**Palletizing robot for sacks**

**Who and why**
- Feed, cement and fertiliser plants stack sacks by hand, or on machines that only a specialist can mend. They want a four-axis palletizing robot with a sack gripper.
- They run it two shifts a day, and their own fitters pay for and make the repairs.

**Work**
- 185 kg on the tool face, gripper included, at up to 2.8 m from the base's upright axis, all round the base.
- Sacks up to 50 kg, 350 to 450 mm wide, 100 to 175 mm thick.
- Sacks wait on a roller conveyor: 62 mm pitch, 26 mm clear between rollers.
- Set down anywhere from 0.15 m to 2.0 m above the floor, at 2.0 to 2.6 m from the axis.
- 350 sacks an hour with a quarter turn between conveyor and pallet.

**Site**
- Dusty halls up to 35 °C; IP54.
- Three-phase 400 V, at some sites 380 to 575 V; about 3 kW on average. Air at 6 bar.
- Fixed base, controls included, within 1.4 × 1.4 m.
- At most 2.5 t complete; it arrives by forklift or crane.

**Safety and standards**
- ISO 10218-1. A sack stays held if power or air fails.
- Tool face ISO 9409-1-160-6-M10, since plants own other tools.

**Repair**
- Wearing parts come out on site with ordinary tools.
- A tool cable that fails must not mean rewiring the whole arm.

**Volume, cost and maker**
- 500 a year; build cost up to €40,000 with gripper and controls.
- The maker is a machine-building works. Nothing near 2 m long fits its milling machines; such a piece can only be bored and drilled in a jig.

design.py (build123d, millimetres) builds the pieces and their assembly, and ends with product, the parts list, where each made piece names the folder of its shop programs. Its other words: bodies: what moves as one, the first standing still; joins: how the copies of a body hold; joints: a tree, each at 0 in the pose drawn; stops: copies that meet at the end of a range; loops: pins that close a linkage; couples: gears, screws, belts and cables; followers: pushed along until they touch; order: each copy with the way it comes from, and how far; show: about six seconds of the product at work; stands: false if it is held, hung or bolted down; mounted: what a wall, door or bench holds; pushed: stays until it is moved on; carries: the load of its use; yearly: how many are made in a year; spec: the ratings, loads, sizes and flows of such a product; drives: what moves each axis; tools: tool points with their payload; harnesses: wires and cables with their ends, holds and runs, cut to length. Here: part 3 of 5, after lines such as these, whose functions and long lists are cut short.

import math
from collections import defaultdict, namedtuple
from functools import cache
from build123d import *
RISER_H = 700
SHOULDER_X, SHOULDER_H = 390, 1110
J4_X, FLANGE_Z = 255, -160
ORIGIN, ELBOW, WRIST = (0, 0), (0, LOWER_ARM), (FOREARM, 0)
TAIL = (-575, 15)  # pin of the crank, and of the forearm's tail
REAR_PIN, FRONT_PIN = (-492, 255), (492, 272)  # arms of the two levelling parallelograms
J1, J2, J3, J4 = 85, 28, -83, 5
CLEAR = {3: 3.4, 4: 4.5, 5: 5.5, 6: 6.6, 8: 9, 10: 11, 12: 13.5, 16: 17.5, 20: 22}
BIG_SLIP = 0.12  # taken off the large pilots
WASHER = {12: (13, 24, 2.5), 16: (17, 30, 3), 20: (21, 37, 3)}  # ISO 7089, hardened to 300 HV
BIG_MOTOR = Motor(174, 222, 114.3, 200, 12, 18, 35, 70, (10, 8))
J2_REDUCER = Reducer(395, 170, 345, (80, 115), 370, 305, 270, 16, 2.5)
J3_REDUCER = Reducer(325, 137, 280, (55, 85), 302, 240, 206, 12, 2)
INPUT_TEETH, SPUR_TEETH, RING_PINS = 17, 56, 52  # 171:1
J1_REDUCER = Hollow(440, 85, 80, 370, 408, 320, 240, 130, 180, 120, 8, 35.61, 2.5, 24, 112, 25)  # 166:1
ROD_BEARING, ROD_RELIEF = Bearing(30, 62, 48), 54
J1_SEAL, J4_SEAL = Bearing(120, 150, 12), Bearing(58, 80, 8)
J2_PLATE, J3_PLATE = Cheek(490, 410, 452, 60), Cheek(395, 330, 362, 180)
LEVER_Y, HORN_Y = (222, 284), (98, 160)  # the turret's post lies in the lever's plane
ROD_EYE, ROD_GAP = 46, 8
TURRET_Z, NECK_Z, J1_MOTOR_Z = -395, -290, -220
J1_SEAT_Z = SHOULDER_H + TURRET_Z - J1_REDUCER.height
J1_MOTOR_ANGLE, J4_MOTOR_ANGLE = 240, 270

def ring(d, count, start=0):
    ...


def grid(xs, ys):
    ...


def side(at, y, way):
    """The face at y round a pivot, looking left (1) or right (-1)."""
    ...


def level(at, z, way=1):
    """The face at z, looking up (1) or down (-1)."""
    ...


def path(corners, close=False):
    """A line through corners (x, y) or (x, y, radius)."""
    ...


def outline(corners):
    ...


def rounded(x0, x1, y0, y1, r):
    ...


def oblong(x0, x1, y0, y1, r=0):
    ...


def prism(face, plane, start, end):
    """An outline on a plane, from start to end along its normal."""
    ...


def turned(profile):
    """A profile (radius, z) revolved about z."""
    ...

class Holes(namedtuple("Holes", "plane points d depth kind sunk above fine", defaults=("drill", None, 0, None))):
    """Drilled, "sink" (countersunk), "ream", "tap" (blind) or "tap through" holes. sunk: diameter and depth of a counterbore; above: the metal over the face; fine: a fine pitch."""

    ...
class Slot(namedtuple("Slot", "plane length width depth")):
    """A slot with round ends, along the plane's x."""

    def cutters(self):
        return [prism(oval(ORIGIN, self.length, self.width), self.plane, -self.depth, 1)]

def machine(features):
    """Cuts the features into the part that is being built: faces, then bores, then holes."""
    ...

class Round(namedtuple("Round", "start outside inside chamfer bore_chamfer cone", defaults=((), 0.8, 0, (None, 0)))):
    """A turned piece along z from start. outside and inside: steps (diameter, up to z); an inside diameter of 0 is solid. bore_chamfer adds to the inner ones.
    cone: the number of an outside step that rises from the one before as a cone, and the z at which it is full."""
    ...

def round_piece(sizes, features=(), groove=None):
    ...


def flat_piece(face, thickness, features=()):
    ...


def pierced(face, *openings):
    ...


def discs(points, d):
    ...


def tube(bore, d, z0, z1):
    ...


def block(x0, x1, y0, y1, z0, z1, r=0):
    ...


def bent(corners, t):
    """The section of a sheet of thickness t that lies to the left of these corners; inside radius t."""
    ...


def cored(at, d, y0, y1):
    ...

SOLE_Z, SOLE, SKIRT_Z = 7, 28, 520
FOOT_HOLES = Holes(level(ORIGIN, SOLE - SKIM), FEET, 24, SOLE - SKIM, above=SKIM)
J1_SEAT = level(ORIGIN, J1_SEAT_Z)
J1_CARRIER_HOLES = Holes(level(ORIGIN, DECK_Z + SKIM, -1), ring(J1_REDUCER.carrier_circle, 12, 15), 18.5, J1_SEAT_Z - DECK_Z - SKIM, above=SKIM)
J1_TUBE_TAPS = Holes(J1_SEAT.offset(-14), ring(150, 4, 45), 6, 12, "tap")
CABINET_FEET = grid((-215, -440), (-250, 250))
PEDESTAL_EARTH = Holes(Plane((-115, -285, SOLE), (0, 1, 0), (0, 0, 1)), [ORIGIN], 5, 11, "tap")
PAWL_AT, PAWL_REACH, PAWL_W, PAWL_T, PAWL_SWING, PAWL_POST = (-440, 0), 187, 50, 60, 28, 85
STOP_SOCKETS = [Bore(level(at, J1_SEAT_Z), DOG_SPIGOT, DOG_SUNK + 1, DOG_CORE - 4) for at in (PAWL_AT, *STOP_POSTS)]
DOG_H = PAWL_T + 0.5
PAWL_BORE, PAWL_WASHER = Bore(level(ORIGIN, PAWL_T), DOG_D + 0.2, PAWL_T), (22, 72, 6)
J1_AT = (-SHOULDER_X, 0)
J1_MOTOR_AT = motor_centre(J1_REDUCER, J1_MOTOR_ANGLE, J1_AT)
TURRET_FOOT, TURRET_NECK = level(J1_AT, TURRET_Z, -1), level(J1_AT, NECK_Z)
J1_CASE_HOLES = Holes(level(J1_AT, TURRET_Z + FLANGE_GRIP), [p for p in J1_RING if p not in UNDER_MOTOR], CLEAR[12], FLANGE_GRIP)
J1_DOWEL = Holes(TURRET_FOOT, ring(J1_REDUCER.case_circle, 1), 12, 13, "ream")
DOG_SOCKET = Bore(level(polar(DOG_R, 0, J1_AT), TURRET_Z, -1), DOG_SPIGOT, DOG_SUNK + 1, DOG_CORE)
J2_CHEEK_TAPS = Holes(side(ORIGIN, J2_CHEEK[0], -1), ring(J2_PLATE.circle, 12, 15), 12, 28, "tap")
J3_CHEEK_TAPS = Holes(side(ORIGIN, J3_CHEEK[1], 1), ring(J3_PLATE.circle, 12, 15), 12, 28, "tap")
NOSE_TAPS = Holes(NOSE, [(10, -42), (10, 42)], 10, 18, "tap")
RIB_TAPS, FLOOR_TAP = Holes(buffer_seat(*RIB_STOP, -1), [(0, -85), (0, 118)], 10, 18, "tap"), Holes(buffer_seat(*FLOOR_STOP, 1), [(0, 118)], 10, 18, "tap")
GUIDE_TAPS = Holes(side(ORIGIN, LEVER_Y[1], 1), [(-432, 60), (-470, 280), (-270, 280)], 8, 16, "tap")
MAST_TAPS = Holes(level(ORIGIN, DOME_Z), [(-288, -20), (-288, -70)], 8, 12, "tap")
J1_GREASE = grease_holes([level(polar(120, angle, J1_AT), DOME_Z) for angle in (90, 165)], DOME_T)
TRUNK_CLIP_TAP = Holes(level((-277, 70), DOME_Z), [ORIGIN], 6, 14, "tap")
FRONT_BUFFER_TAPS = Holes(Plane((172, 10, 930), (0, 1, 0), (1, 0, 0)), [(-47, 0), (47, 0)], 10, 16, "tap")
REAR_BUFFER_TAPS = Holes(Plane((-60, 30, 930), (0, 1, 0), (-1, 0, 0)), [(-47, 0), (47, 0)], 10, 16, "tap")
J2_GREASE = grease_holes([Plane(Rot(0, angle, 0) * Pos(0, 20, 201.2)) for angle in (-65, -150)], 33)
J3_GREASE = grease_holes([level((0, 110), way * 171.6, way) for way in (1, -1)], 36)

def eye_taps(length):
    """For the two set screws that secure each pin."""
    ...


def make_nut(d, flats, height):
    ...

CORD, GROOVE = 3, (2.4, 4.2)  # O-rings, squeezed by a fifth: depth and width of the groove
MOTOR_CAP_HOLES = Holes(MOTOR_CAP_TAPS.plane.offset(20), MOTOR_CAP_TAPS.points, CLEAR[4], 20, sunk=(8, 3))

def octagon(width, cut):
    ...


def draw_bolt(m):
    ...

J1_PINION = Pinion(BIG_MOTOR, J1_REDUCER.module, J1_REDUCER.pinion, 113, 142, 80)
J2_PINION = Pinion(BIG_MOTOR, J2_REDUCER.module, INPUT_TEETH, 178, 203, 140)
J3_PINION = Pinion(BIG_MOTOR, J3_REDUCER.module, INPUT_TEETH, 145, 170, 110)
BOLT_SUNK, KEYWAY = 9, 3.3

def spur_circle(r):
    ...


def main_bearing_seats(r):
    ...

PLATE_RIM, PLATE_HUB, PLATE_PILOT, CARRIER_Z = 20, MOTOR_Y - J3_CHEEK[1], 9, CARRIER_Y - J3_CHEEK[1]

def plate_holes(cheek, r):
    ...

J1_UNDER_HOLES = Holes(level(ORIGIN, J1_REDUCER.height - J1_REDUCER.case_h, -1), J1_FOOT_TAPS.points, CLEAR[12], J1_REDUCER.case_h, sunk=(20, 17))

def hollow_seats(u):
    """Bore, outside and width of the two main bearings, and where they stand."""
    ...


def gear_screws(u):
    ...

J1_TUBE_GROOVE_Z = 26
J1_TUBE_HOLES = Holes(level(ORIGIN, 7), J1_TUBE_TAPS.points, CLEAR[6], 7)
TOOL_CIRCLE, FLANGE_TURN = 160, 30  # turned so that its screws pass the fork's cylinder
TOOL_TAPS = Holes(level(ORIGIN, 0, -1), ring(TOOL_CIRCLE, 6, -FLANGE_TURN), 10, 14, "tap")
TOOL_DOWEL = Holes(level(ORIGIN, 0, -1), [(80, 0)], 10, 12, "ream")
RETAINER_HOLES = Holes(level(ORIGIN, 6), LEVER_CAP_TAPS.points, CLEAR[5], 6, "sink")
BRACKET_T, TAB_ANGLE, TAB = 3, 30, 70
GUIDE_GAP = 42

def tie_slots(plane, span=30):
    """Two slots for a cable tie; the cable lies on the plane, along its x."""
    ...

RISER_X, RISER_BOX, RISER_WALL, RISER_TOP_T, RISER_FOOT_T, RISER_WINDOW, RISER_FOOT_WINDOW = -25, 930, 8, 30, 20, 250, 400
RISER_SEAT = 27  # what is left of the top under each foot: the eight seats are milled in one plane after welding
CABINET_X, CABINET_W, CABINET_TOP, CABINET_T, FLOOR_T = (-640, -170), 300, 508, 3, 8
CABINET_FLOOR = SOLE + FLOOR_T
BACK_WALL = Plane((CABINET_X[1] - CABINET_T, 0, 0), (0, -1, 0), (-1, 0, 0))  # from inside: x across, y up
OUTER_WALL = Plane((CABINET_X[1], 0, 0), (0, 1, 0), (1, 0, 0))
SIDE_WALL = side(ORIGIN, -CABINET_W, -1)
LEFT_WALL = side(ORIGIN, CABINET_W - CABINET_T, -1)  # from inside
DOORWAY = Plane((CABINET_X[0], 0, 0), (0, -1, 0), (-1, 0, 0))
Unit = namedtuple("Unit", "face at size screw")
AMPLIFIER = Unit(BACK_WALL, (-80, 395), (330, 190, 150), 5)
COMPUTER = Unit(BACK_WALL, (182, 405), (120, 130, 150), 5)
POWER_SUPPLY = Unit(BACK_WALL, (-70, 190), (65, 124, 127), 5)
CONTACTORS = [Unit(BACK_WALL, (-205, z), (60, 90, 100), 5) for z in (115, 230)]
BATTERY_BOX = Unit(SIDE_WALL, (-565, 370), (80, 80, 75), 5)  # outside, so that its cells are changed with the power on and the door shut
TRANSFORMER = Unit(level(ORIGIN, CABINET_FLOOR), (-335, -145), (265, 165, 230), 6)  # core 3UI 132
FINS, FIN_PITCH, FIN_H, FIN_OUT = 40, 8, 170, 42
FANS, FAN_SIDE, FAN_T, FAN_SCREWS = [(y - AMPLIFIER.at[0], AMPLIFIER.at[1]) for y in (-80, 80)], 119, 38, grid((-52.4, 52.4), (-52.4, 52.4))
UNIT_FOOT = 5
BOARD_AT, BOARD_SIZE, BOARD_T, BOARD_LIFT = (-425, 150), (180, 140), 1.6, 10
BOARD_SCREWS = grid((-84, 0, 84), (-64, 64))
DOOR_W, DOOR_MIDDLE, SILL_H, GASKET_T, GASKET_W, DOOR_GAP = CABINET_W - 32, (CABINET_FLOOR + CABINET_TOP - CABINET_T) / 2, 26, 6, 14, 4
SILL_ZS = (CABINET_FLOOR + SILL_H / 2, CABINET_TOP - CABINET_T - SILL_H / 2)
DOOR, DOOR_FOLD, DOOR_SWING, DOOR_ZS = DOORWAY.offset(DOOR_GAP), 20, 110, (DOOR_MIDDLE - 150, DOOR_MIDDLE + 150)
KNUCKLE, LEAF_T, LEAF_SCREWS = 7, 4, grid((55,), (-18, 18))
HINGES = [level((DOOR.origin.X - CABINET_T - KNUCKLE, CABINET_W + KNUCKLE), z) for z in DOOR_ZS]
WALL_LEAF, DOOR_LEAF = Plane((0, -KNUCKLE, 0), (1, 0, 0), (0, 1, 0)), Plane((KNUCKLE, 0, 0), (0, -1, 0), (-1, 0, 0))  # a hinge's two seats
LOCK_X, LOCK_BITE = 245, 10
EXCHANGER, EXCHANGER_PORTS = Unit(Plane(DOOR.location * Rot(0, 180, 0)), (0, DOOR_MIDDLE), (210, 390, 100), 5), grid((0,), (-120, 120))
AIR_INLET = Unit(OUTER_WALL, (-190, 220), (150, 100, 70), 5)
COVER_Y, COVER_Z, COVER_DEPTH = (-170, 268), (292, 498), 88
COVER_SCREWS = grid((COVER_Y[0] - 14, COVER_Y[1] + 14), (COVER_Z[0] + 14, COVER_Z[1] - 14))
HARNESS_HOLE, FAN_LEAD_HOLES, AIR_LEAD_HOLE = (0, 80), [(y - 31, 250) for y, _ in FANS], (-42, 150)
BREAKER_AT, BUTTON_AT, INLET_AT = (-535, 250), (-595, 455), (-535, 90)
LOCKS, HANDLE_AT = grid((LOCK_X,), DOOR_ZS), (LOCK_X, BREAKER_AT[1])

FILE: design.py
# The sockets on the right flank: place, thread, and their own size and poles.
Socket = namedtuple("Socket", "at d size poles")
SOCKET_BACK = 18  # the potted shell behind the wall
SOCKETS = {"Gate": Socket((-540, 455), 16, 12, 12), "Pendant": Socket((-472, 360), 25, 23, 17), "Cell": Socket((-485, 470), 16, 12, 8), "Network": Socket((-472, 420), 16, 12, 4)}
BREAKER_SCREWS = [(-28, -38), (28, 38)]
BREAKER_TAPS = Holes(level(ORIGIN, -CABINET_T), BREAKER_SCREWS, 5, 15)


def unit_screws(u):
    return [(sign * (u.size[0] / 2 + 8), way * (u.size[1] / 2 - 12)) for sign in (-1, 1) for way in ((-1, 1) if u.size[0] > 200 else (sign,))]


def unit_taps(u, depth=CABINET_T):
    return Holes(Plane(u.face.location * Pos(u.at)), unit_screws(u), u.screw, depth, "tap through")


STAY_SCREWS = grid((-15, 15), (215,))
# Each earth wire has a screw of its own; the wire leaves along the plane's x.
EARTHS = {name: Plane((x, way * (CABINET_W - CABINET_T), z), out, (0, -way, 0)) for name, way, x, z, out in (
    ("mains", -1, -475, 90, (0, 0, 1)), ("transformer", -1, -400, 285, (0, 0, 1)), ("amplifier", 1, -325, 345, (-1, 0, 0)), ("door", 1, -560, 170, (0, 0, 1)))}
EARTHS["pedestal"] = Plane((CABINET_X[1], -200, 90), (0, 0, 1), (1, 0, 0))
DOOR_EARTH = Plane(DOOR.location * Pos(-190, 170) * Rot(0, 0, 90) * Rot(180, 0, 0))
# Holes for self-clinching nuts M5, each on the face that its screw comes from.
CLINCH_HOLE = 6.4
CLINCHED = [Holes(plane, points, CLINCH_HOLE, CABINET_T) for plane, points in (
    *(unit_taps(u)[:2] for u in (AMPLIFIER, COMPUTER, POWER_SUPPLY, *CONTACTORS, BATTERY_BOX, AIR_INLET)), (OUTER_WALL, COVER_SCREWS + STAY_SCREWS),
    *((Plane(hinge.location * WALL_LEAF.location), LEAF_SCREWS) for hinge in HINGES), *((plane, [ORIGIN]) for plane in EARTHS.values()))]
DOOR_CLINCHED = [Holes(plane, points, CLINCH_HOLE, CABINET_T) for plane, points in (
    unit_taps(EXCHANGER)[:2], *((Plane(hinge.location * DOOR_LEAF.location), LEAF_SCREWS) for hinge in HINGES), (DOOR_EARTH, [ORIGIN]))]
BOARD_TAPS = Holes(Plane(LEFT_WALL.location * Pos(BOARD_AT)), BOARD_SCREWS, 3, CABINET_T, "tap through")
CABINET_FLOOR_TAPS = unit_taps(TRANSFORMER._replace(face=level(ORIGIN, FLOOR_T)), FLOOR_T)


def make_cabinet_wrap():
    half = [(CABINET_X[0], -DOOR_W), (CABINET_X[0], -CABINET_W), (CABINET_X[1], -CABINET_W)]
    with BuildPart() as wrap:
        add(prism(bent([*half, *((x, -y) for x, y in half[::-1])], CABINET_T), Plane.XY, CABINET_FLOOR, CABINET_TOP - CABINET_T))
        with BuildSketch(BACK_WALL), Locations(AMPLIFIER.at):
            RectangleRounded(FINS * FIN_PITCH, FIN_H + 4, 2)
        extrude(amount=-CABINET_T, mode=Mode.SUBTRACT)
        machine([*CLINCHED, BOARD_TAPS, Holes(OUTER_WALL, [HARNESS_HOLE], 50.5, CABINET_T), Holes(OUTER_WALL, [*FAN_LEAD_HOLES, AIR_LEAD_HOLE], 12.5, CABINET_T),
                 Holes(SIDE_WALL, [BUTTON_AT], 22.5, CABINET_T), Holes(SIDE_WALL, [BATTERY_BOX.at], 12.5, CABINET_T), Holes(SIDE_WALL, [INLET_AT], 20.5, CABINET_T),
                 *(Holes(SIDE_WALL, [s.at], s.d + 0.5, CABINET_T) for s in SOCKETS.values()),
                 Holes(Plane(SIDE_WALL.location * Pos(BREAKER_AT)), BREAKER_SCREWS, CLEAR[5], CABINET_T)])
    return wrap.part


def cabinet_plan():
    return oblong(*CABINET_X, -CABINET_W, CABINET_W, 2 * CABINET_T)


def make_cabinet_floor():
    return flat_piece(pierced(cabinet_plan(), *discs(CABINET_FEET, CLEAR[10])), FLOOR_T, [CABINET_FLOOR_TAPS])


def make_cabinet_roof():
    return flat_piece(cabinet_plan(), CABINET_T)


def make_cabinet_door():
    """Its folds lap over the roof and under the floor."""
    low, high, onto_door = SOLE - 3, CABINET_TOP + 3, DOOR.location.inverse()
    with BuildPart() as door:
        add(prism(bent([(low, -DOOR_FOLD), (low, 0), (high, 0), (high, -DOOR_FOLD)], CABINET_T), Plane.YZ, 4 - CABINET_W, CABINET_W - 4))
        with BuildSketch(), Locations(EXCHANGER.at), Locations(*EXCHANGER_PORTS), GridLocations(0, 14, 1, 7):
            SlotOverall(150, 8)
        extrude(amount=CABINET_T, mode=Mode.SUBTRACT)
        machine([*(h._replace(plane=Plane(onto_door * h.plane.location)) for h in DOOR_CLINCHED), Holes(level(ORIGIN, CABINET_T), [*LOCKS, HANDLE_AT], 20.5, CABINET_T)])
    return door.part


@cache
def make_cabinet_sill():
    return flat_piece(oblong(-DOOR_W, DOOR_W, -SILL_H / 2, SILL_H / 2), CABINET_T)


GASKET_RIM, GASKET_WINDOW = (rounded(-DOOR_W - w, DOOR_W + w, SILL_ZS[0] + SILL_H / 2 - w, SILL_ZS[1] - SILL_H / 2 + w, 6 + w) for w in (GASKET_W, 0))


def make_door_gasket():
    return flat_piece(pierced(outline(GASKET_RIM), outline(GASKET_WINDOW)), GASKET_T)


@cache
def make_wall_leaf():
    """The fixed half of a hinge, with its pin and the two lugs that stop the open door."""
    top = LEAF_T - KNUCKLE
    with BuildPart() as leaf:
        add([block(KNUCKLE + 4, 66, -KNUCKLE, top, -30, 30), tube(0, 7, -30, 30)])
        for z in (-30, 15):
            add([tube(0, 2 * KNUCKLE, z, z + 15), block(0, 20, -KNUCKLE, top, z, z + 15), Rot(0, 0, -DOOR_SWING) * block(-4, -top, -18, 0, z, z + 15)])
        machine([Holes(WALL_LEAF.offset(LEAF_T), LEAF_SCREWS, CLEAR[5], LEAF_T)])
    return leaf.part


@cache
def make_door_leaf():
    top = KNUCKLE - LEAF_T
    with BuildPart() as leaf:
        add([block(top, KNUCKLE, -66, -KNUCKLE - 4, -30, 30), block(top, KNUCKLE, -20, 0, -14.9, 14.9), tube(0, 2 * KNUCKLE, -14.9, 14.9)])
        add(tube(0, 7.1, -15, 15), mode=Mode.SUBTRACT)
        machine([Holes(DOOR_LEAF.offset(LEAF_T), LEAF_SCREWS, CLEAR[5], LEAF_T)])
    return leaf.part


COVER_T = 1.5
FAN_SEATS = [Plane(OUTER_WALL.location * Pos(*at, COVER_DEPTH)) for at in FANS]


def make_fan_cover():
    (y0, y1), wall = COVER_Y, CABINET_X[1]
    hat = [(wall, y1 + 24), (wall, y1), (wall + COVER_DEPTH, y1), (wall + COVER_DEPTH, y0), (wall, y0), (wall, y0 - 24)]
    with BuildPart() as cover:
        add(prism(bent(hat, COVER_T), Plane.XY, *COVER_Z))
        with BuildSketch(OUTER_WALL.offset(COVER_DEPTH)):
            with Locations((sum(COVER_Y) / 2, sum(COVER_Z) / 2)), GridLocations(84, 15, 5, 13):
                SlotOverall(70, 6.5)
        extrude(amount=COVER_T, mode=Mode.SUBTRACT)
        machine([Holes(OUTER_WALL.offset(COVER_T), COVER_SCREWS, CLEAR[5], COVER_T), *(Holes(seat.offset(COVER_T), FAN_SCREWS, CLEAR[4], COVER_T) for seat in FAN_SEATS)])
    return cover.part


# The stay takes the harness as it leaves the gland, so that all of it from there to the mast shares J1's twist
STAY_TIE = level((-70, 0), HARNESS_HOLE[1] + 18, -1)


def make_harness_stay():
    x, _, z = STAY_TIE.origin
    with BuildPart() as stay:
        add(prism(bent([(CABINET_X[1], 230), (CABINET_X[1], 190), (x - 25, z), (x + 25, z), (x + 42, z + 17)], BRACKET_T), Plane.XZ, -32, 32))
        add(tie_slots(STAY_TIE, 46), mode=Mode.SUBTRACT)
        machine([Holes(OUTER_WALL.offset(BRACKET_T), STAY_SCREWS, CLEAR[5], BRACKET_T)])
    return stay.part

@cache
def make_unit(u):
    w, h, d = u.size
    with BuildPart() as unit:
        add([block(-w / 2 - 16, w / 2 + 16, -h / 2, h / 2, 0, UNIT_FOOT, 3), block(-w / 2, w / 2, -h / 2, h / 2, 0, d, 4)])
        if u is AMPLIFIER:
            with BuildSketch(), GridLocations(FIN_PITCH, 0, FINS, 1):
                Rectangle(2, FIN_H)
            extrude(amount=-CABINET_T - FIN_OUT)
        if u is BATTERY_BOX:  # the spigot for its lead, and its lid with two thumb screws
            add([tube(0, 12, -CABINET_T - 3, 0), block(-w / 2 - 1, w / 2 + 1, -h / 2 - 1, h / 2 + 1, d - 10, d, 5), *(Pos(x, 0) * tube(0, 14, d, d + 6) for x in (-24, 24))])
        if u is EXCHANGER:  # the mouths of its outer and its inner air
            add([Pos(at) * block(-78, 78, -49, 49, z, z + 20, 6) for at in EXCHANGER_PORTS for z in (0, d - 20)], mode=Mode.SUBTRACT)
        machine([Holes(level(ORIGIN, UNIT_FOOT), unit_screws(u), CLEAR[u.screw], UNIT_FOOT)])
    return unit.part


def make_stop_board():
    w, h = BOARD_SIZE
    return flat_piece(pierced(oblong(-w / 2, w / 2, -h / 2, h / 2), *discs(BOARD_SCREWS, 3.2)), BOARD_T)


@cache
def make_board_spacer():
    with BuildPart() as spacer:
        with BuildSketch():
            RegularPolygon(2.75, 6, major_radius=False)
        extrude(amount=BOARD_LIFT)
        add(tube(0, 3, -5, 0))
        add(tube(0, 3, 3, BOARD_LIFT), mode=Mode.SUBTRACT)
    return spacer.part


LOCK_WASHER_T, TIE_MOUNT_H = 0.6, 6
TIE_MOUNTS = [Plane((-500, 80, CABINET_TOP - CABINET_T), (0, 1, 0), (0, 0, -1)), *(Plane((x, CABINET_W - CABINET_T, z), (0, 0, -1), (0, -1, 0)) for x, z in ((-470, 330), (-530, 390)))]


@cache
def make_tie_mount():
    with BuildPart() as mount:
        add([block(-14, 14, -14, 14, 0, 2, 2), block(-6, 6, -5, 5, 0, TIE_MOUNT_H, 1)])
        add(block(-3, 3, -5, 5, 2, 4), mode=Mode.SUBTRACT)
    return mount.part


@cache
def make_earth_lock_washer():
    return tube(5.3, 10, 0, LOCK_WASHER_T)


@cache
def make_clinch_nut():
    return turned([(2.5, -0.9), (CLINCH_HOLE / 2, -0.9), (CLINCH_HOLE / 2, 0), (4.35, 0), (4.35, 2), (2.5, 2)])


@cache
def make_fan():
    a = FAN_SIDE / 2
    with BuildPart() as fan:
        add(block(-a, a, -a, a, -FAN_T, 0, 6))
        add(tube(50, FAN_SIDE - 4, -FAN_T, 0), mode=Mode.SUBTRACT)
        add([block(-a, a, -3, 3, -FAN_T, 4 - FAN_T), block(-3, 3, -a, a, -FAN_T, 4 - FAN_T)])
        machine([Holes(Plane.XY, FAN_SCREWS, CLEAR[4], FAN_T)])
    return fan.part


BULKHEAD, FLATS = 9, {12: 15, 16: 19, 20: 24, 25: 29, 50: 57}  # length of thread on glands and sockets; their hexagons


@cache
def make_bulkhead(d, bore, neck, height):
    with BuildPart() as body:
        add([make_nut(d, FLATS[d], 5), tube(bore, d, -BULKHEAD, 5), tube(bore, neck, 5, height)])
    return body.part


def make_socket(s):
    """It goes in from inside, with its leads."""
    with BuildPart() as socket:
        add([make_nut(s.d, FLATS[s.d], 5), tube(0, s.d, -BULKHEAD, SOCKET_BACK), tube(0, s.size, -CABINET_T - s.d, 0)])
    return socket.part


def make_lock_nut(d):
    return make_nut(d, FLATS[d], 4)


def make_main_breaker():
    with BuildPart() as breaker:
        add([block(-38, 38, -48, 48, -CABINET_T - 80, -CABINET_T, 4), Pos(0, 0, LOCK_X - CABINET_W) * block(CABINET_X[0] + 4 - BREAKER_AT[0], 0, -3, 3, -3, 3)])
        machine([BREAKER_TAPS])
    return breaker.part


def make_stop_button():
    return turned([(0, -20), (11, -20), (11, 0), (15, 0), (15, 12), (9, 12), (9, 20), (20, 20), (20, 32, 8), (0, 32)])


def make_breaker_handle():
    """Its forked coupling slips over the breaker's square shaft as the door shuts."""
    with BuildPart() as handle:
        add([block(-32, 32, -32, 32, 0, 10, 6), tube(0, 40, 10, 18), block(-7, 7, -30, 30, 18, 38, 5), tube(0, 20, -BULKHEAD, 0), tube(0, 18, -25, 0)])
        add(block(-9, 9, -3.3, 3.3, -25, -BULKHEAD - 1), mode=Mode.SUBTRACT)
    return handle.part


@cache
def make_door_lock():
    """It goes in from inside, with its cam."""
    with BuildPart() as lock:
        add([make_nut(20, FLATS[20], 5), tube(12.1, 20, -BULKHEAD, 5)])
    return lock.part


@cache
def make_lock_cam():
    """The spindle has a square for the key; the tongue lies behind the wrap's flange, and its ramps draw the door onto the gasket."""
    behind, ramp = DOOR_GAP + CABINET_T, GASKET_T - DOOR_GAP + 1
    tongue = outline([(-4, behind), (4, behind), (14, behind + ramp), (14, behind + 4), (-14, behind + 4), (-14, behind + ramp)])
    with BuildPart() as cam:
        add(Round(-BULKHEAD - 2, [(17, -BULKHEAD - 0.05), (12, 5.05), (17, behind + ramp)], chamfer=0.3).solid())
        add([block(-4, 4, -4, 4, -BULKHEAD - 10, -BULKHEAD - 1), prism(tongue, Plane.YZ, -10, DOOR_W + LOCK_BITE - LOCK_X)])
    return cam.part


def make_contacts():
    with BuildPart() as contacts:
        add(block(-16, 16, -22, 22, -50, -CABINET_T, 3))
        add(tube(0, 22, -22, 0), mode=Mode.SUBTRACT)
    return contacts.part


# ================================================================ gripper: origin on the tool flange, the row of tines along x, the fork on -y
ADAPTER_H, PLATE_T = 117, 12
FRAME_X, FRAME_Y, BEAM = 290, 245, (30, 50)
FRAME_TOP = -ADAPTER_H - PLATE_T
FRAME_BOTTOM = FRAME_TOP - BEAM[1]
RAIL_X, RAIL_Z, RAIL_D = 242, -220, 30
SLIDER, SLIDER_YS, SLIDER_SCREWS = (87, 68, 70), (FRAME_Y - 114, FRAME_Y - 36), grid((-34, 34), (-22.5, 22.5))  # two on a rail take the fork's moment: 2.3 kN on the inner one with the plate down
CARRIAGE_TOP = RAIL_Z - SLIDER[2] / 2
FORK_STROKE, PRESS_STROKE = 340, 100
# Shut, the tines reach 330 past the stripper, under a sack 350 to 450 wide; open, their tips lie behind it.
TINES, TINE_PITCH, TINE_D, TINE_Y, TINE_Z, TINE_REACH, ROD_BEND = 9, 62, 20, -190, -620, 375, 40
TINE_BAR = (560, 40, 25)
TINE_XS = [TINE_PITCH * (k - (TINES - 1) / 2) for k in range(TINES)]
BAR_TOP = CARRIAGE_TOP - PLATE_T
STRIPPER_Y, STRIPPER_T, STRIPPER_Z = -155, 6, (-280, -590)
PRESS_Y, PRESS_X, GUIDE_X, PRESS_Z, PRESS_T, PAD_T = 20, 125, 180, -512, 6, 3  # for sacks 100 to 175 thick
CYLINDER_SIDE, FORK_BODY, CYLINDER_NOSE, CYLINDER_SCREWS = 54, 105 + FORK_STROKE, 35, grid((-19, 19), (-19, 19))  # ISO 15552, bore 40
CYLINDER_Y, LUG_Y = (-FRAME_Y, FORK_BODY - FRAME_Y), (-FRAME_Y - 46, -FRAME_Y - 30)
CYLINDER_Z = FRAME_BOTTOM - CYLINDER_SIDE / 2 - 1
PRESS_BODY, PRESS_SCREWS, PRESS_BORE, PRESS_NECK, PRESS_THREAD = (48, 44 + PRESS_STROKE), grid((-16.25, 16.25), (-16.25, 16.25)), 32, 7, 19  # ISO 21287
BUSH_D, BUSH_FLANGE, BUSH_SCREWS = 32, 8, ring(43, 4, 45)  # LMF20LUU
PRESS_ROD_END = FRAME_TOP - PRESS_BODY[1] - PRESS_STROKE - PRESS_NECK
PLATE_TIE = Plane(Rot(0, 0, 180 + FLANGE_TURN) * Pos(108, 0, -ADAPTER_H))
HOSE_TIES = [Plane((x, 78, -ADAPTER_H), (0, 1, 0), (0, 0, 1)) for x in (-135, 135)]
VALVES = Unit(level(ORIGIN, -ADAPTER_H), (0, -140), (150, 70, 62), 5)

ADAPTER = Round(-ADAPTER_H, [(184, 0), (100 - BIG_SLIP, 5)], [(132, -14), (70, 5)])
# Two of the flange's six screws hold the adapter alone, so that the harness is coiled in it from below before the gripper goes on.
ADAPTER_HOLES = Holes(level(ORIGIN, -ADAPTER_H, -1), TOOL_TAPS.points[1::3], CLEAR[10], ADAPTER_H, sunk=(17, 18))
GRIPPER_SCREWS = [p for p in TOOL_TAPS.points if p not in ADAPTER_HOLES.points]
ADAPTER_CUTS = [ADAPTER_HOLES, ADAPTER_HOLES._replace(points=GRIPPER_SCREWS, sunk=None), Holes(Plane.XY, TOOL_DOWEL.points, 10, 14, "ream"),
                Slot(level((-80, 0), -ADAPTER_H, -1), 100, 50, 50)]
BEAM_YS = (-20, 20)
BEAM_SCREWS = [*grid((BEAM[0] / 2 - FRAME_X, FRAME_X - BEAM[0] / 2), BEAM_YS), *grid((-85, 85), (BEAM[0] / 2 - FRAME_Y, FRAME_Y - BEAM[0] / 2))]
CYLINDER_PLATE_SCREWS = grid((-16, 16), (FRAME_TOP - BEAM[1] / 2 - CYLINDER_Z,))
TOP_PLATE_TAPS = [unit_taps(VALVES._replace(face=level(ORIGIN, PLATE_T)), PLATE_T), *(Holes(level((x, PRESS_Y), PLATE_T), BUSH_SCREWS, 5, PLATE_T, "tap through") for x in (-GUIDE_X, GUIDE_X)),
                  *(Holes(level((x, PRESS_Y), PLATE_T), PRESS_SCREWS, CLEAR[6], PLATE_T) for x in (-PRESS_X, PRESS_X)),
                  *(Holes(plane.offset(-FRAME_TOP), grid((0,), (-10, 10)), 6, PLATE_T) for plane in (PLATE_TIE, *HOSE_TIES))]


def make_adapter():
    return round_piece(ADAPTER, ADAPTER_CUTS)


def make_top_plate():
    half = [(110, -FRAME_Y, 8), (110, -35, 40), (FRAME_X, -35, 8), (FRAME_X, 95, 8), (110, 95, 40), (110, FRAME_Y, 8)]
    holes = [*discs([p for k, p in enumerate(ring(TOOL_CIRCLE, 6)) if k % 3], CLEAR[10]), *discs(BEAM_SCREWS, CLEAR[8]), *discs(grid((-GUIDE_X, GUIDE_X), (PRESS_Y,)), BUSH_D + 0.4), oblong(-60, 60, 112, 168, 15)]
    return flat_piece(pierced(outline([*half, *((-x, y, r) for x, y, r in half[::-1])]), *holes), PLATE_T, TOP_PLATE_TAPS)


def bar_ends(length):
    return [Plane((way * length / 2, 0, 0), (0, 1, 0), (way, 0, 0)) for way in (-1, 1)]


def bar_piece(size, features):
    with BuildPart() as bar:
        Box(*size)
        machine(features)
    return bar.part


# Bars lie along their own x.
END_BEAM, SIDE_BEAM = (2 * FRAME_Y, *BEAM), (2 * (FRAME_X - BEAM[0]), *BEAM)
HANGER_SCREWS = [(0, -15), (0, 15)]
END_BEAM_TAPS = [Holes(level(ORIGIN, BEAM[1] / 2), grid(BEAM_YS, (0,)), 8, 20, "tap"), *(Holes(end, HANGER_SCREWS, 8, 20, "tap") for end in bar_ends(END_BEAM[0]))]
STRIPPER_SCREWS = grid((-16, 64), (FRAME_TOP - BEAM[1] / 2,))
END_BEAM_HOLES = [Holes(side(ORIGIN, BEAM[0] / 2, 1), grid((BEAM[0] / 2 - FRAME_Y, FRAME_Y - BEAM[0] / 2), (0,)), CLEAR[8], BEAM[0], sunk=(15, 9)),
                  Holes(side(ORIGIN, BEAM[0] / 2, 1), [(way * (STRIPPER_Y + x), 0) for way in (-1, 1) for x, _ in STRIPPER_SCREWS], 8, BEAM[0], "tap through")]
SIDE_BEAM_HOLES = [Holes(level(ORIGIN, BEAM[1] / 2), [(-85, 0), (85, 0)], 8, 20, "tap"), Holes(side(ORIGIN, BEAM[0] / 2, 1), [(x, 0) for x, _ in CYLINDER_PLATE_SCREWS], 8, BEAM[0], "tap through"),
                   *(Holes(end, [ORIGIN], 8, 28, "tap") for end in bar_ends(SIDE_BEAM[0]))]
BAR_SCREWS = grid((-217, -93, 93, 217), (0,))
TINE_BAR_HOLES = [Holes(level(ORIGIN, TINE_BAR[2] / 2), grid(TINE_XS, (0,)), TINE_D, TINE_BAR[2]), Holes(level(ORIGIN, TINE_BAR[2] / 2), BAR_SCREWS, 8, TINE_BAR[2], "tap through")]
LUG = (66, 50, LUG_Y[1] - LUG_Y[0])
LUG_HOLES = [Holes(level((CYLINDER_Z - CARRIAGE_TOP - LUG[0] / 2, 0), LUG[2] / 2), [ORIGIN], CLEAR[12], LUG[2]), Holes(bar_ends(LUG[0])[0], [(-15, 0), (15, 0)], 8, 20, "tap")]
RAIL_TAPS = [Holes(end, [ORIGIN], 10, 22, "tap") for end in bar_ends(2 * FRAME_Y)]
GUIDE_ROD = (20, -ADAPTER_H + 15 - PRESS_Z)
GUIDE_ROD_TAP = Holes(level(ORIGIN, 0, -1), [ORIGIN], 8, 18, "tap")
PRESS_POST = (20, PRESS_ROD_END - PRESS_Z)
PRESS_POST_TAPS = [GUIDE_ROD_TAP, Holes(level(ORIGIN, PRESS_POST[1]), [ORIGIN], 10, 22, "tap", fine=1.25)]


@cache
def make_end_beam():
    return bar_piece(END_BEAM, END_BEAM_TAPS + END_BEAM_HOLES)


@cache
def make_side_beam():
    return bar_piece(SIDE_BEAM, SIDE_BEAM_HOLES)


def make_tine_bar():
    return bar_piece(TINE_BAR, TINE_BAR_HOLES)


def make_cylinder_lug():
    return bar_piece(LUG, LUG_HOLES)


HANGER_HOLES = [(FRAME_X - BEAM[0] / 2, FRAME_TOP - BEAM[1] / 2 + z) for _, z in HANGER_SCREWS]
PLATE_FACE = level(ORIGIN, PLATE_T)
HANGER_CUTS = [Holes(PLATE_FACE, HANGER_HOLES, CLEAR[8], PLATE_T), Holes(PLATE_FACE, [(RAIL_X, RAIL_Z)], CLEAR[10], PLATE_T)]
CYLINDER_PLATE_HOLES = [Holes(PLATE_FACE, CYLINDER_PLATE_SCREWS, CLEAR[8], PLATE_T), Holes(PLATE_FACE, CYLINDER_SCREWS, CLEAR[6], PLATE_T)]


@cache
def make_rail_hanger():
    shape = outline([(RAIL_X - 22, RAIL_Z - 19, 10), (FRAME_X, RAIL_Z - 19, 10), (FRAME_X, FRAME_TOP, 4), (RAIL_X - 22, FRAME_TOP, 4)])
    return flat_piece(shape, PLATE_T, HANGER_CUTS)


def make_cylinder_plate():
    return flat_piece(pierced(oblong(-32, 32, -30, FRAME_TOP - CYLINDER_Z, 4), *discs([ORIGIN], CYLINDER_NOSE + 0.5)), PLATE_T, CYLINDER_PLATE_HOLES)


@cache
def make_rail():
    with BuildPart() as rail:
        Cylinder(RAIL_D / 2, 2 * FRAME_Y, rotation=(0, 90, 0))
        machine(RAIL_TAPS)
    return rail.part


SLIDER_TAPS = Holes(level(ORIGIN, 0, -1), SLIDER_SCREWS, 10, 22)


@cache
def make_slider():
    w, length, h = SLIDER
    with BuildPart() as slider:
        add(prism(outline([(-w / 2, 0), (w / 2, 0), (w / 2, 26), (30, 35), (30, h, 8), (-30, h, 8), (-30, 35), (-w / 2, 26)]), Plane.XZ, -length / 2, length / 2))
        add(cored((0, RAIL_Z - CARRIAGE_TOP), RAIL_D + 0.04, -length, length), mode=Mode.SUBTRACT)
        machine([SLIDER_TAPS])
    return slider.part


LUG_SCREWS = grid((-15, 15), (sum(LUG_Y) / 2,))
CARRIAGE_SLIDER_SCREWS = [(x + way * RAIL_X, y + middle) for way in (-1, 1) for middle in SLIDER_YS for x, y in SLIDER_SCREWS]
CARRIAGE_BAR_SCREWS = [(x, TINE_Y) for x, _ in BAR_SCREWS]
CARRIAGE_HOLES = [Holes(PLATE_FACE, LUG_SCREWS + CARRIAGE_BAR_SCREWS, CLEAR[8], PLATE_T), Holes(PLATE_FACE, CARRIAGE_SLIDER_SCREWS, CLEAR[10], PLATE_T)]


def make_carriage():
    outer, inner = RAIL_X + 45, RAIL_X - 45
    half = [(40, LUG_Y[0] - 6, 8), (40, TINE_Y - 22, 15), (outer, TINE_Y - 22, 8), (outer, SLIDER_YS[1] + 39, 8), (inner, SLIDER_YS[1] + 39, 8), (inner, TINE_Y + 45, 40)]
    shape = outline([*half, *((-x, y, r) for x, y, r in half[::-1])])
    return flat_piece(shape, PLATE_T, CARRIAGE_HOLES)


def bent_rod(corners):
    """A rod of the tines' stock, which starts down y."""
    with BuildPart() as rod:
        with BuildSketch(Plane((*corners[0], 0), z_dir=(0, 1, 0))):
            Circle(TINE_D / 2)
        sweep(path=path(corners))
        chamfer(rod.faces().filter_by(GeomType.PLANE).edges(), ROD_CHAMFER)
    return rod.part


ROD_CHAMFER = 2
TINE = [(0, BAR_TOP - 3), (0, TINE_Z, ROD_BEND), (TINE_REACH, TINE_Z)]
STRIPPER_X = FRAME_X + STRIPPER_T + TINE_D / 2
STRIPPER = [(-STRIPPER_X, STRIPPER_Z[0]), (-STRIPPER_X, STRIPPER_Z[1], ROD_BEND), (STRIPPER_X, STRIPPER_Z[1], ROD_BEND), (STRIPPER_X, STRIPPER_Z[0])]


@cache
def make_tine():
    return bent_rod(TINE)


def make_stripper():
    return bent_rod(STRIPPER)


@cache
def make_stripper_bracket():
    shape = outline([(-12, STRIPPER_Z[0] - 60, 4), (12, STRIPPER_Z[0] - 60, 4), (26, FRAME_BOTTOM - 22, 20), (77, FRAME_BOTTOM, 12), (77, FRAME_TOP, 4), (-29, FRAME_TOP, 4), (-29, FRAME_BOTTOM, 40)])
    return flat_piece(pierced(shape, *discs(STRIPPER_SCREWS, CLEAR[8])), STRIPPER_T)


PRESS_OUTLINE, PAD_HOLE = rounded(-240, 240, -100, 100, 40), 20
PRESS_PLATE_HOLES = Holes(level(ORIGIN, 0, -1), grid((-GUIDE_X, -PRESS_X, PRESS_X, GUIDE_X), (0,)), CLEAR[8], PRESS_T, "sink")


def make_press_plate():
    return flat_piece(outline(PRESS_OUTLINE), PRESS_T, [PRESS_PLATE_HOLES])


def make_press_pad():
    """The plate's rubber facing"""
    return flat_piece(pierced(outline(PRESS_OUTLINE), *discs(PRESS_PLATE_HOLES.points, PAD_HOLE)), PAD_T)


@cache
def make_press_post():
    return flat_piece(discs([ORIGIN], PRESS_POST[0])[0], PRESS_POST[1], PRESS_POST_TAPS)


@cache
def make_guide_rod():
    return flat_piece(discs([ORIGIN], GUIDE_ROD[0])[0], GUIDE_ROD[1], [GUIDE_ROD_TAP])


@cache
def make_guide_bush():
    return round_piece(Round(-72, [(BUSH_D, 0), (54, BUSH_FLANGE)], [(GUIDE_ROD[0] + 0.04, BUSH_FLANGE)], 0.5), [Holes(level(ORIGIN, BUSH_FLANGE), BUSH_SCREWS, CLEAR[5], BUSH_FLANGE)])


# The cylinders' rods point along z; their back ends are at z = 0.
FORK_CYLINDER_TAPS = Holes(level(ORIGIN, FORK_BODY), CYLINDER_SCREWS, 6, 16)
PRESS_CYLINDER_TAPS = Holes(level(ORIGIN, 0, -1), PRESS_SCREWS, 6, 16)


def air_cylinder(width, length, cap, bore, rod, taps, nose=0):
    a = width / 2
    with BuildPart() as cylinder:
        add([block(-a, a, -a, a, 0, cap, 4), block(-a, a, -a, a, length - cap, length, 4), prism(octagon(width - 4, 8), Plane.XY, cap, length - cap)])
        if nose:
            add(tube(0, nose, length, length + 20))
        add([tube(0, bore, cap, length - cap), tube(0, rod + 0.06, cap, length + 20)], mode=Mode.SUBTRACT)
        machine([taps])
    return cylinder.part


def piston_rod(length, cap, bore, rod, stroke, shoulder, thread, threaded):
    return Round(cap, [(bore - 0.06, length - cap - stroke), (rod, shoulder), (thread, shoulder + threaded)], chamfer=0.5).solid()


def make_fork_cylinder():
    return air_cylinder(CYLINDER_SIDE, FORK_BODY, 33, 40, 16, FORK_CYLINDER_TAPS, CYLINDER_NOSE)


def make_fork_piston():
    return piston_rod(FORK_BODY, 33, 40, 16, FORK_STROKE, CYLINDER_Y[1] - LUG_Y[1], 12, 24)


@cache
def make_press_cylinder():
    """The switch's slot runs on through the front cap."""
    width, length = PRESS_BODY
    with BuildPart() as cylinder:
        add(air_cylinder(width, length, 17, PRESS_BORE, 12, PRESS_CYLINDER_TAPS))
        add(block(-width, 2 - width / 2, -4, 4, length / 2, length), mode=Mode.SUBTRACT)
    return cylinder.part


@cache
def make_press_piston():
    return piston_rod(PRESS_BODY[1], 17, PRESS_BORE, 12, PRESS_STROKE, PRESS_BODY[1] + PRESS_NECK, 10, PRESS_THREAD)


@cache
def make_cylinder_switch():
    return block(0, 6, -15, 15, -4, 4, 1)


def pivot(at):
    return Pos(at[0], 0, at[1])


ON_BASE = Pos(0, 0, RISER_H) * Rot(0, 0, -90)
ON_TURRET = ON_BASE * Rot(0, 0, J1) * Pos(SHOULDER_X, 0, SHOULDER_H)
ON_LOWER = ON_TURRET * Rot(0, J2, 0)
ON_CRANK = ON_TURRET * Rot(0, -J3, 0)
ON_LINK = ON_CRANK * pivot(TAIL) * Rot(0, J3 + J2, 0)
ON_LEVER = ON_LOWER * pivot(ELBOW) * Rot(0, -J2, 0)
ON_FOREARM = ON_LEVER * Rot(0, -J3, 0)
ON_WRIST = ON_FOREARM * pivot(WRIST) * Rot(0, J3, 0)
ON_REAR_ROD = ON_TURRET * pivot(REAR_PIN) * Pos(0, LEVER_Y[1] + ROD_GAP + ROD_EYE / 2, 0) * Rot(0, J2, 0)
ON_FRONT_ROD = ON_LEVER * pivot(FRONT_PIN) * Pos(0, LEVER_Y[0] - ROD_GAP - ROD_EYE / 2, 0) * Rot(0, 90 - J3, 0)
ON_GRIPPER = ON_WRIST * Pos(J4_X, 0, FLANGE_Z) * Rot(0, 0, J4)


# ================================================================ fitting, in order: each copy's place, body, joins and step
PLACES, BODIES, JOINS, ORDER = defaultdict(list), defaultdict(list), [], []
JOINTS, COUPLES, STANDARD, EARTH_SCREWS = [], [], {}, {}
UP, DOWN, LEFT, RIGHT, AHEAD, BACK = (0, 0, 1), (0, 0, -1), (0, 1, 0), (0, -1, 0), (1, 0, 0), (-1, 0, 0)
FLIP = Rot(180, 0, 0)


def placed(where):
    return where.location if isinstance(where, Plane) else where


class Body(namedtuple("Body", "name frame")):
    """A body of the product, with a frame to fit pieces in."""

    def on(self, where):
        return Body(self.name, self.frame * placed(where))

    def at(self, *point):
        return [round(c, 4) for c in (self.frame * Pos(*point)).position]

    def way(self, direction=UP):
        return [round(c, 7) for c in (self.frame * Pos(*direction)).position - self.frame.position]

    def add(self, piece, where=Pos()):
        PLACES[piece].append(self.frame * placed(where))
        BODIES[self.name].append(f"{piece}-{len(PLACES[piece])}")
        return BODIES[self.name][-1]

    def put(self, copies, way=UP, travel=120):
        ORDER.append({"put": copies, "from": self.way(way), "travel": travel})

    def lead_out(self, way, travel):
        """Gives the last step a second move, which takes it out into the open."""
        step = ORDER[-1]
        step["path"] = [[round(c * length, 4) for c in direction] for direction, length in ((step.pop("from"), step.pop("travel")), (self.way(way), travel))]

    def fit(self, piece, where=Pos(), way=UP, travel=120, **joins):
        """One copy in a step of its own; joins are kind=copy or kind=[copies]."""
        copy = self.add(piece, where)
        self.put([copy], way, travel)
        JOINS.extend([copy, other, kind] for kind, others in joins.items() for other in ([others] if isinstance(others, str) else others))
        return copy

    def screws(self, d, length, points, z=0, sunk=False, room=5):
        """Screws of class 12.9, set with thread locker, that point down this frame's z, with their heads bearing at z."""
        piece = f"{'Sunk screw' if sunk else 'Screw'} M{d}x{length}"
        STANDARD[piece] = {"bought": f"{'ISO10642' if sunk else 'ISO4762'} M{d}x{length}", "finish": "blackened steel"}
        self.put([self.add(piece, Pos(x, y, z)) for x, y in points], UP, length + room)

    def bolt(self, d, length, holes):
        self.on(holes.plane).screws(d, length, holes.points, -holes.sunk[1] if holes.sunk else 0, holes.kind == "sink")

    def bolt_on_washers(self, d, length, holes):
        seat, piece = self.on(holes.plane), f"Washer M{d}"
        STANDARD[piece] = {"bought": f"ISO7089 M{d}", "finish": "blackened steel"}
        seat.put([seat.add(piece, Pos(at)) for at in holes.points], UP, length + 5)
        seat.screws(d, length, holes.points, WASHER[d][2])

    def bring(self, name, first, way=UP, travel=300):
        """The steps from number first on were done on the bench; their result goes on as one."""
        ORDER[first:] = [{"group": name, "steps": ORDER[first:]}]
        self.put([f"@{name}"], way, travel)

    def hinge(self, name, on, axis=UP, **more):
        JOINTS.append({"name": name, "type": "hinge", "on": on.name, "moves": self.name, "at": self.at(0, 0, 0), "axis": self.way(axis), **more})


base, turret, lower_arm, crank = Body("base", ON_BASE), Body("turret", ON_TURRET), Body("lower arm", ON_LOWER), Body("crank", ON_CRANK)
forearm, link, lever, wrist = Body("forearm", ON_FOREARM), Body("bowed link", ON_LINK), Body("elbow lever", ON_LEVER), Body("wrist", ON_WRIST)
rear_rod, front_rod = Body("rear rod", ON_REAR_ROD), Body("front rod", ON_FRONT_ROD)
gripper, fork, press = (Body(name, ON_GRIPPER) for name in ("gripper", "fork", "press plate"))
flange, pawl = gripper.on(Rot(0, 0, FLANGE_TURN)), Body("stop pawl", ON_BASE * Pos(*PAWL_AT, J1_SEAT_Z))
door, LOCK_JOINTS = Body("door", ON_BASE), ("lower lock", "upper lock")


def fit_o_ring(holder, piece, z, grooved, travel=120):
    holder.fit(piece, Pos(0, 0, z), UP, travel, press=grooved)


def fit_motor(axis, seat, pinion, turn):
    """A motor with its pinion, built on the bench; seat's z is the way its shaft points."""
    m, first = pinion.motor, len(ORDER)
    size = "Main" if m is BIG_MOTOR else "Wrist"
    rotor = Body(f"{axis} rotor", seat.frame * Rot(0, 0, turn))
    parts = [*(seat.add(f"{size} motor {part}") for part in ("housing", "stator", "brake", "encoder")), rotor.add(f"{size} motor rotor")]
    seat.put(parts)
    seat.fit("Face O-ring", Pos(0, 0, -GROOVE[0] / 2))
    rotor.fit(f"{size} motor key", way=AHEAD, travel=30, press=BODIES[rotor.name][0])
    rotor.fit(f"{axis} pinion")
    if m is BIG_MOTOR:
        rotor.screws(draw_bolt(m), pinion.bolt, [ORIGIN], pinion.end - BOLT_SUNK)
        seat.bolt(4, 25, MOTOR_CAP_HOLES)
    else:
        rotor.fit("Pinion washer", Pos(0, 0, pinion.end))
        rotor.screws(draw_bolt(m), pinion.bolt, [ORIGIN], pinion.end + 4)
    seat.bring(f"{axis} motor", first, DOWN)
    seat.on(FLIP).screws(m.screw, 35 if m is BIG_MOTOR else 25, ring(m.circle, 4, 45), m.flange)
    rotor.hinge(rotor.name, seat)


def fit_hollow_reducer(axis, u, case, carrier, angle, sense):
    sleeve = Body(f"{axis} centre gear", case.frame * Rot(0, 0, angle))
    case.put([case.add(f"{axis} reducer case"), carrier.add(f"{axis} reducer carrier"), sleeve.add(f"{axis} reducer input"),
              *(case.add(f"{axis} main bearing", Pos(0, 0, z)) for z in hollow_seats(u)[1])], UP, 300)
    fit_o_ring(case, f"{axis} O-ring", u.height + 4.5, f"{axis} reducer case-1", travel=200)
    sleeve.fit(f"{axis} centre gear", Pos(0, 0, u.gear_z), travel=200)
    sleeve.screws(u.screw, 40 if u.screw == 8 else 30, gear_screws(u), u.gear_z + u.face)
    sleeve.hinge(sleeve.name, case)
    COUPLES.extend([{"follows": sleeve.name, "drive": axis, "ratio": sense * u.ratio, "between": [f"{axis} reducer input-1", f"{axis} reducer carrier-1"], "unit": True},
                    {"follows": f"{axis} rotor", "drive": sleeve.name, "ratio": u.wheel / u.pinion, "between": [f"{axis} pinion-1", f"{axis} centre gear-1"]}])


def fit_upright_motor(axis, u, seat, pinion, angle, sockets):
    """sockets: the way they look, in degrees. A gap of the pinion looks at the centre gear."""
    fit_motor(axis, seat.on(Rot(0, 0, sockets) * FLIP), pinion, sockets - angle - 180 + 180 / u.pinion)


def fit_shoulder(axis, r, cheek, face, moved, pinion):
    """Reducer, plate and motor, all from outside through the cheek."""
    inward = face.location * Pos(0, 0, CARRIER_Z) * FLIP
    case, carrier, plate = moved.on(inward), turret.on(inward), turret.on(face)
    first = len(ORDER)
    parts = [case.add(f"{axis} reducer case"), carrier.add(f"{axis} reducer carrier"), *(case.add(f"{axis} main bearing", Pos(0, 0, z)) for z in main_bearing_seats(r))]
    for k, at in enumerate(ring(spur_circle(r), 3)):
        shaft = Body(f"{axis} crankshaft {k + 1}", carrier.frame * Pos(at) * Rot(0, 0, 120 * k * (1 + INPUT_TEETH / SPUR_TEETH) + 180 + 180 / SPUR_TEETH))
        parts.append(shaft.add(f"{axis} reducer crankshaft"))
        shaft.hinge(shaft.name, turret)
        if k == 0:
            COUPLES.extend([{"follows": shaft.name, "drive": axis, "ratio": RING_PINS, "between": [parts[-1], parts[0]], "unit": True},
                            {"follows": f"{axis} rotor", "drive": shaft.name, "ratio": -SPUR_TEETH / INPUT_TEETH, "between": [f"{axis} pinion-1", parts[-1]]}])
        else:
            COUPLES.append({"follows": shaft.name, "drive": f"{axis} rotor", "ratio": -INPUT_TEETH / SPUR_TEETH, "between": [parts[-1], f"{axis} pinion-1"]})
    case.put(parts)
    fit_o_ring(case, f"{axis} O-ring", r.flange[1] + 12, parts[0])
    carrier.fit("Face O-ring", Pos(0, 0, GROOVE[0] / 2), DOWN)
    plate.bring(f"{axis} reducer", first)
    case.on(FLIP).screws(12, r.flange[1] - r.flange[0] + 20, ring(r.case_circle, 18), -r.flange[0])
    plate.fit(f"{axis} cheek plate")
    outer, inner = plate_holes(cheek, r)
    plate.bolt(12, 35, outer)
    plate.bolt(r.screw, 40, inner)
    fit_motor(axis, turret.on(Plane(face.offset(PLATE_HUB).origin, DOWN, -face.z_dir)), pinion, 90 * face.z_dir.Y)


def fit_bearing(kind, cup, cone, housing, shaft, way):
    """cup and cone: the bodies of housing and shaft, at the bearing's place. shaft: None where the cone is a push fit."""
    rings = [cup.add(f"{kind} bearing cup"), cone.add(f"{kind} bearing cone")]
    cup.put(rings, way, 160)
    JOINS.extend([copy, seat, "press"] for copy, seat in zip(rings, (housing, shaft)) if seat)


def rod_end(holder, rod, at, ys, way):
    """The mouth of a rod's seat, on the holder's body and on the rod's."""
    seat = holder.on(side(at, ys[way > 0], way))
    return seat, Body(rod.name, seat.frame)


def fit_rod_bearing(end, housing):
    (seat, pin), deep = end, Pos(0, 0, -ROD_BEARING.width)
    rings = [seat.add("Rod bearing outer", deep), pin.add("Rod bearing inner", deep)]
    seat.put(rings, UP, 60)
    JOINS.append([rings[0], housing, "press"])
    seat.fit("Retainer", travel=40)
    seat.bolt(5, 16, RETAINER_HOLES)
    return rings[1]


def fit_rod(rod, piece, length, ends):
    """Both pins are pressed in on the bench, where an anvil backs the eye."""
    first = len(ORDER)
    copy = rod.fit(piece)
    pins = [pin.fit("Rod pin", travel=110, press=copy) for _, pin in ends]
    fit_screwed_in(rod, "Set screw", *eye_taps(length))
    rod.bring(rod.name, first, LEFT)
    return pins


def fit_pin_washers(ends, pins, inners):
    """Each screw draws its pin home in the inner ring."""
    for (_, pin), copy, inner in zip(ends, pins, inners):
        JOINS.append([copy, inner, "press"])
        back = pin.on(Pos(0, 0, -ROD_BEARING.width) * FLIP)
        back.fit("Pin washer", travel=30)
        back.screws(10, 25, [ORIGIN], 4, room=20)


def fit_screwed_in(holder, piece, *taps):
    for holes in taps:
        seat = holder.on(holes.plane)
        seat.put([seat.add(piece, Pos(at)) for at in holes.points], UP, 25)


def fit_grease(holder, holes):
    for piece, hole in zip(("Grease nipple", "Grease plug"), holes):
        fit_screwed_in(holder, piece, hole)


def fit_clinch_nuts(holes, sheet, holder=base):
    back = holder.on(holes.plane.offset(-CABINET_T))
    nuts = [back.add("Clinch nut", Pos(at) * FLIP) for at in holes.points]
    back.put(nuts, DOWN, 30)
    JOINS.extend([nut, sheet, "press"] for nut in nuts)


def fit_earth(name, plane, holder=base):
    seat = holder.on(plane)
    seat.fit("Earth lock washer", travel=30)
    EARTH_SCREWS[name] = seat, seat.fit("Earth screw", Pos(0, 0, LOCK_WASHER_T), travel=60)


def fit_unit(holder, piece, u, length=10, travel=500, then=None):
    """then: the way on, where it has to pass a sill."""
    seat = holder.on(u.face.location * Pos(u.at))
    seat.fit(piece, travel=travel)
    if then:
        holder.lead_out(then, 500)
    seat.screws(u.screw, length, unit_screws(u), UNIT_FOOT, room=u.size[2])
    if then:
        holder.lead_out(then, 500)


def fit_base():
    floor = base.on(Pos(RISER_X, 0, -RISER_H))
    foot = floor.fit("Riser foot")
    walls = []
    for turn in range(0, 360, 90):  # MAG fillet welds
        walls.append(floor.on(Rot(0, 0, turn) * side((0, RISER_FOOT_T), RISER_WALL - RISER_BOX / 2, -1).location).fit("Riser wall", weld=[foot, *walls[-1:]]))
    floor.fit("Riser top", Pos(0, 0, RISER_H - RISER_SEAT), weld=walls)
    base.fit("Pedestal")
    base.bolt_on_washers(20, 55, FOOT_HOLES)
    fit_earth("on pedestal", PEDESTAL_EARTH.plane)
    seat = base.on(J1_TUBE_TAPS.plane)
    seat.fit("J1 cable tube")
    seat.bolt(6, 16, J1_TUBE_HOLES)
    fit_o_ring(seat, "Tube O-ring", J1_TUBE_GROOVE_Z, "J1 cable tube-1", travel=200)
    for socket in STOP_SOCKETS:
        base.fit("Stop pin", socket.plane, press="Pedestal-1")
    pawl.fit("Stop pawl")
    base.on(J1_SEAT).fit("Pawl washer", Pos(*PAWL_AT, DOG_H))
    base.on(J1_SEAT).screws(20, 30, [PAWL_AT], DOG_H + PAWL_WASHER[2])
    first, case = len(ORDER), turret.on(level(J1_AT, TURRET_Z - J1_REDUCER.height))
    fit_hollow_reducer("J1", J1_REDUCER, case, base.on(J1_SEAT), J1_MOTOR_ANGLE, -1)
    case.fit("Turret dowel", Pos(*J1_DOWEL.points[0], J1_REDUCER.height - J1_DOWEL.depth), press="J1 reducer case-1")
    turret.fit("Turret", travel=300)
    turret.bolt_on_washers(12, 55, J1_CASE_HOLES)
    case.bolt(12, 80, J1_UNDER_HOLES)
    turret.on(DOG_SOCKET.plane).fit("Stop pin", press="Turret-1")
    turret.bring("turret", first)
    base.bolt_on_washers(16, 75, J1_CARRIER_HOLES)

def fit_controller():
    first = len(ORDER)
    wrap = base.fit("Cabinet wrap")
    for holes in CLINCHED:
        fit_clinch_nuts(holes, wrap)
    base.fit("Cabinet floor", Pos(0, 0, SOLE), DOWN, weld=wrap)
    base.fit("Cabinet roof", Pos(0, 0, CABINET_TOP - CABINET_T), weld=wrap)
    outside, flank, doorway = base.on(OUTER_WALL), base.on(SIDE_WALL), base.on(DOORWAY)
    for z, plate in zip(SILL_ZS, ("Cabinet floor-1", "Cabinet roof-1")):
        doorway.fit("Cabinet sill", Pos(0, z, -CABINET_T), travel=60, weld=[wrap, plate])
    for wall, piece, at in ((outside, "Harness gland", HARNESS_HOLE), *((outside, "Fan gland", at) for at in (*FAN_LEAD_HOLES, AIR_LEAD_HOLE)), (flank, "Mains gland", INLET_AT)):
        wall.fit(piece, Pos(at), travel=20)
        wall.fit(f"{piece} nut", Pos(*at, -CABINET_T) * FLIP, DOWN, 60)
        base.lead_out((-1, 0, 0.06), 600)
    for name, plane in EARTHS.items():
        fit_earth(name, plane)
        if name != "pedestal":
            base.lead_out(BACK, 600)
    fit_unit(base, "Transformer", TRANSFORMER, 12, 40, BACK)
    fit_unit(base, "Servo amplifier", AMPLIFIER, travel=60, then=(-1, 0, -0.1))
    for piece, unit in (("Main computer", COMPUTER), ("Power supply", POWER_SUPPLY), *(("Contactor", unit) for unit in CONTACTORS), ("Battery box", BATTERY_BOX), ("Air inlet", AIR_INLET)):
        fit_unit(base, piece, unit)
    for plane in TIE_MOUNTS:
        base.on(plane).fit("Tie mount", travel=60, glue="Cabinet roof-1" if plane.z_dir.Z else wrap)
        base.lead_out(BACK, 600)
    seat = base.on(BOARD_TAPS.plane)
    seat.put([seat.add("Board spacer", Pos(at)) for at in BOARD_SCREWS], UP, 60)
    base.lead_out(BACK, 600)
    seat.fit("Stop board", Pos(0, 0, BOARD_LIFT), travel=60)
    base.lead_out(BACK, 600)
    seat.screws(3, 6, BOARD_SCREWS, BOARD_LIFT + BOARD_T, room=60)
    base.lead_out(BACK, 600)
    flank.fit("Main breaker", Pos(BREAKER_AT), DOWN, 100)
    base.lead_out(BACK, 600)
    flank.on(Pos(BREAKER_AT)).screws(5, 16, BREAKER_SCREWS)
    flank.fit("Stop button", Pos(BUTTON_AT), travel=40)
    flank.fit("Stop contacts", Pos(BUTTON_AT), DOWN, 40)
    cover = len(ORDER)
    outside.fit("Fan cover", OUTER_WALL.location.inverse())
    for fan in map(base.on, FAN_SEATS):
        fan.fit("Fan", way=DOWN)
        fan.screws(4, 45, FAN_SCREWS, COVER_T)
        fan.put([fan.add("Fan nut", Pos(*at, -FAN_T) * FLIP) for at in FAN_SCREWS], DOWN, 60)
    outside.bring("fan unit", cover, travel=120)
    outside.screws(5, 8, COVER_SCREWS, COVER_T)
    outside.fit("Harness stay", OUTER_WALL.location.inverse())
    outside.screws(5, 8, STAY_SCREWS, BRACKET_T)
    for name, s in SOCKETS.items():
        flank.fit(f"{name} socket", Pos(*s.at, -CABINET_T) * FLIP, DOWN, 100)
        base.lead_out((-1, 0, -0.1), 600)
    for name, s in SOCKETS.items():
        flank.fit(f"{name} socket nut", Pos(s.at), travel=40)
    base.bring("controller", first, BACK, 700)
    base.screws(10, 25, CABINET_FEET, CABINET_FLOOR)
    base.lead_out((-1, 0, 0.2), 500)


def fit_turret():
    turret.fit("J1 tube seal", TURRET_NECK.offset(-J1_SEAL.width), travel=700, press="Turret-1")
    fit_upright_motor("J1", J1_REDUCER, turret.on(level(J1_MOTOR_AT, J1_MOTOR_Z)), J1_PINION, J1_MOTOR_ANGLE, J1_MOTOR_ANGLE - 90)
    turret.fit("Cable mast")
    turret.on(MAST_TAPS.plane).screws(8, 12, MAST_TAPS.points, BRACKET_T)
    fit_screwed_in(turret, "Buffer", NOSE_TAPS, RIB_TAPS, FLOOR_TAP)
    wall = turret.on(GUIDE_TAPS.plane)
    wall.put([wall.add("Guide spacer", Pos(at)) for at in GUIDE_TAPS.points])
    turret.fit("Cable guide", way=LEFT)
    wall.screws(8, 55, GUIDE_TAPS.points, GUIDE_GAP + BRACKET_T)
    turret.on(CLIP_SEAT).fit("Cable clip")
    turret.on(CLIP_SEAT).screws(6, 10, [ORIGIN], 2)
    turret.fit("Guide spacer", TRUNK_CLIP_TAP.plane)
    turret.on(TRUNK_CLIP_SEAT).fit("Trunk clip")
    turret.on(TRUNK_CLIP_SEAT).screws(6, 55, [ORIGIN], 2)
    lower_arm.fit("Lower arm", travel=600)
    fit_shoulder("J2", J2_REDUCER, J2_PLATE, J2_CHEEK_TAPS.plane, lower_arm, J2_PINION)
    crank.fit("Crank", way=(-1, 0, -0.5), travel=600)
    fit_shoulder("J3", J3_REDUCER, J3_PLATE, J3_CHEEK_TAPS.plane, crank, J3_PINION)
    fit_screwed_in(lower_arm, "Buffer", FRONT_BUFFER_TAPS, REAR_BUFFER_TAPS)
    for holder, holes in ((turret, J1_GREASE), (lower_arm, J2_GREASE), (crank, J3_GREASE)):
        fit_grease(holder, holes)
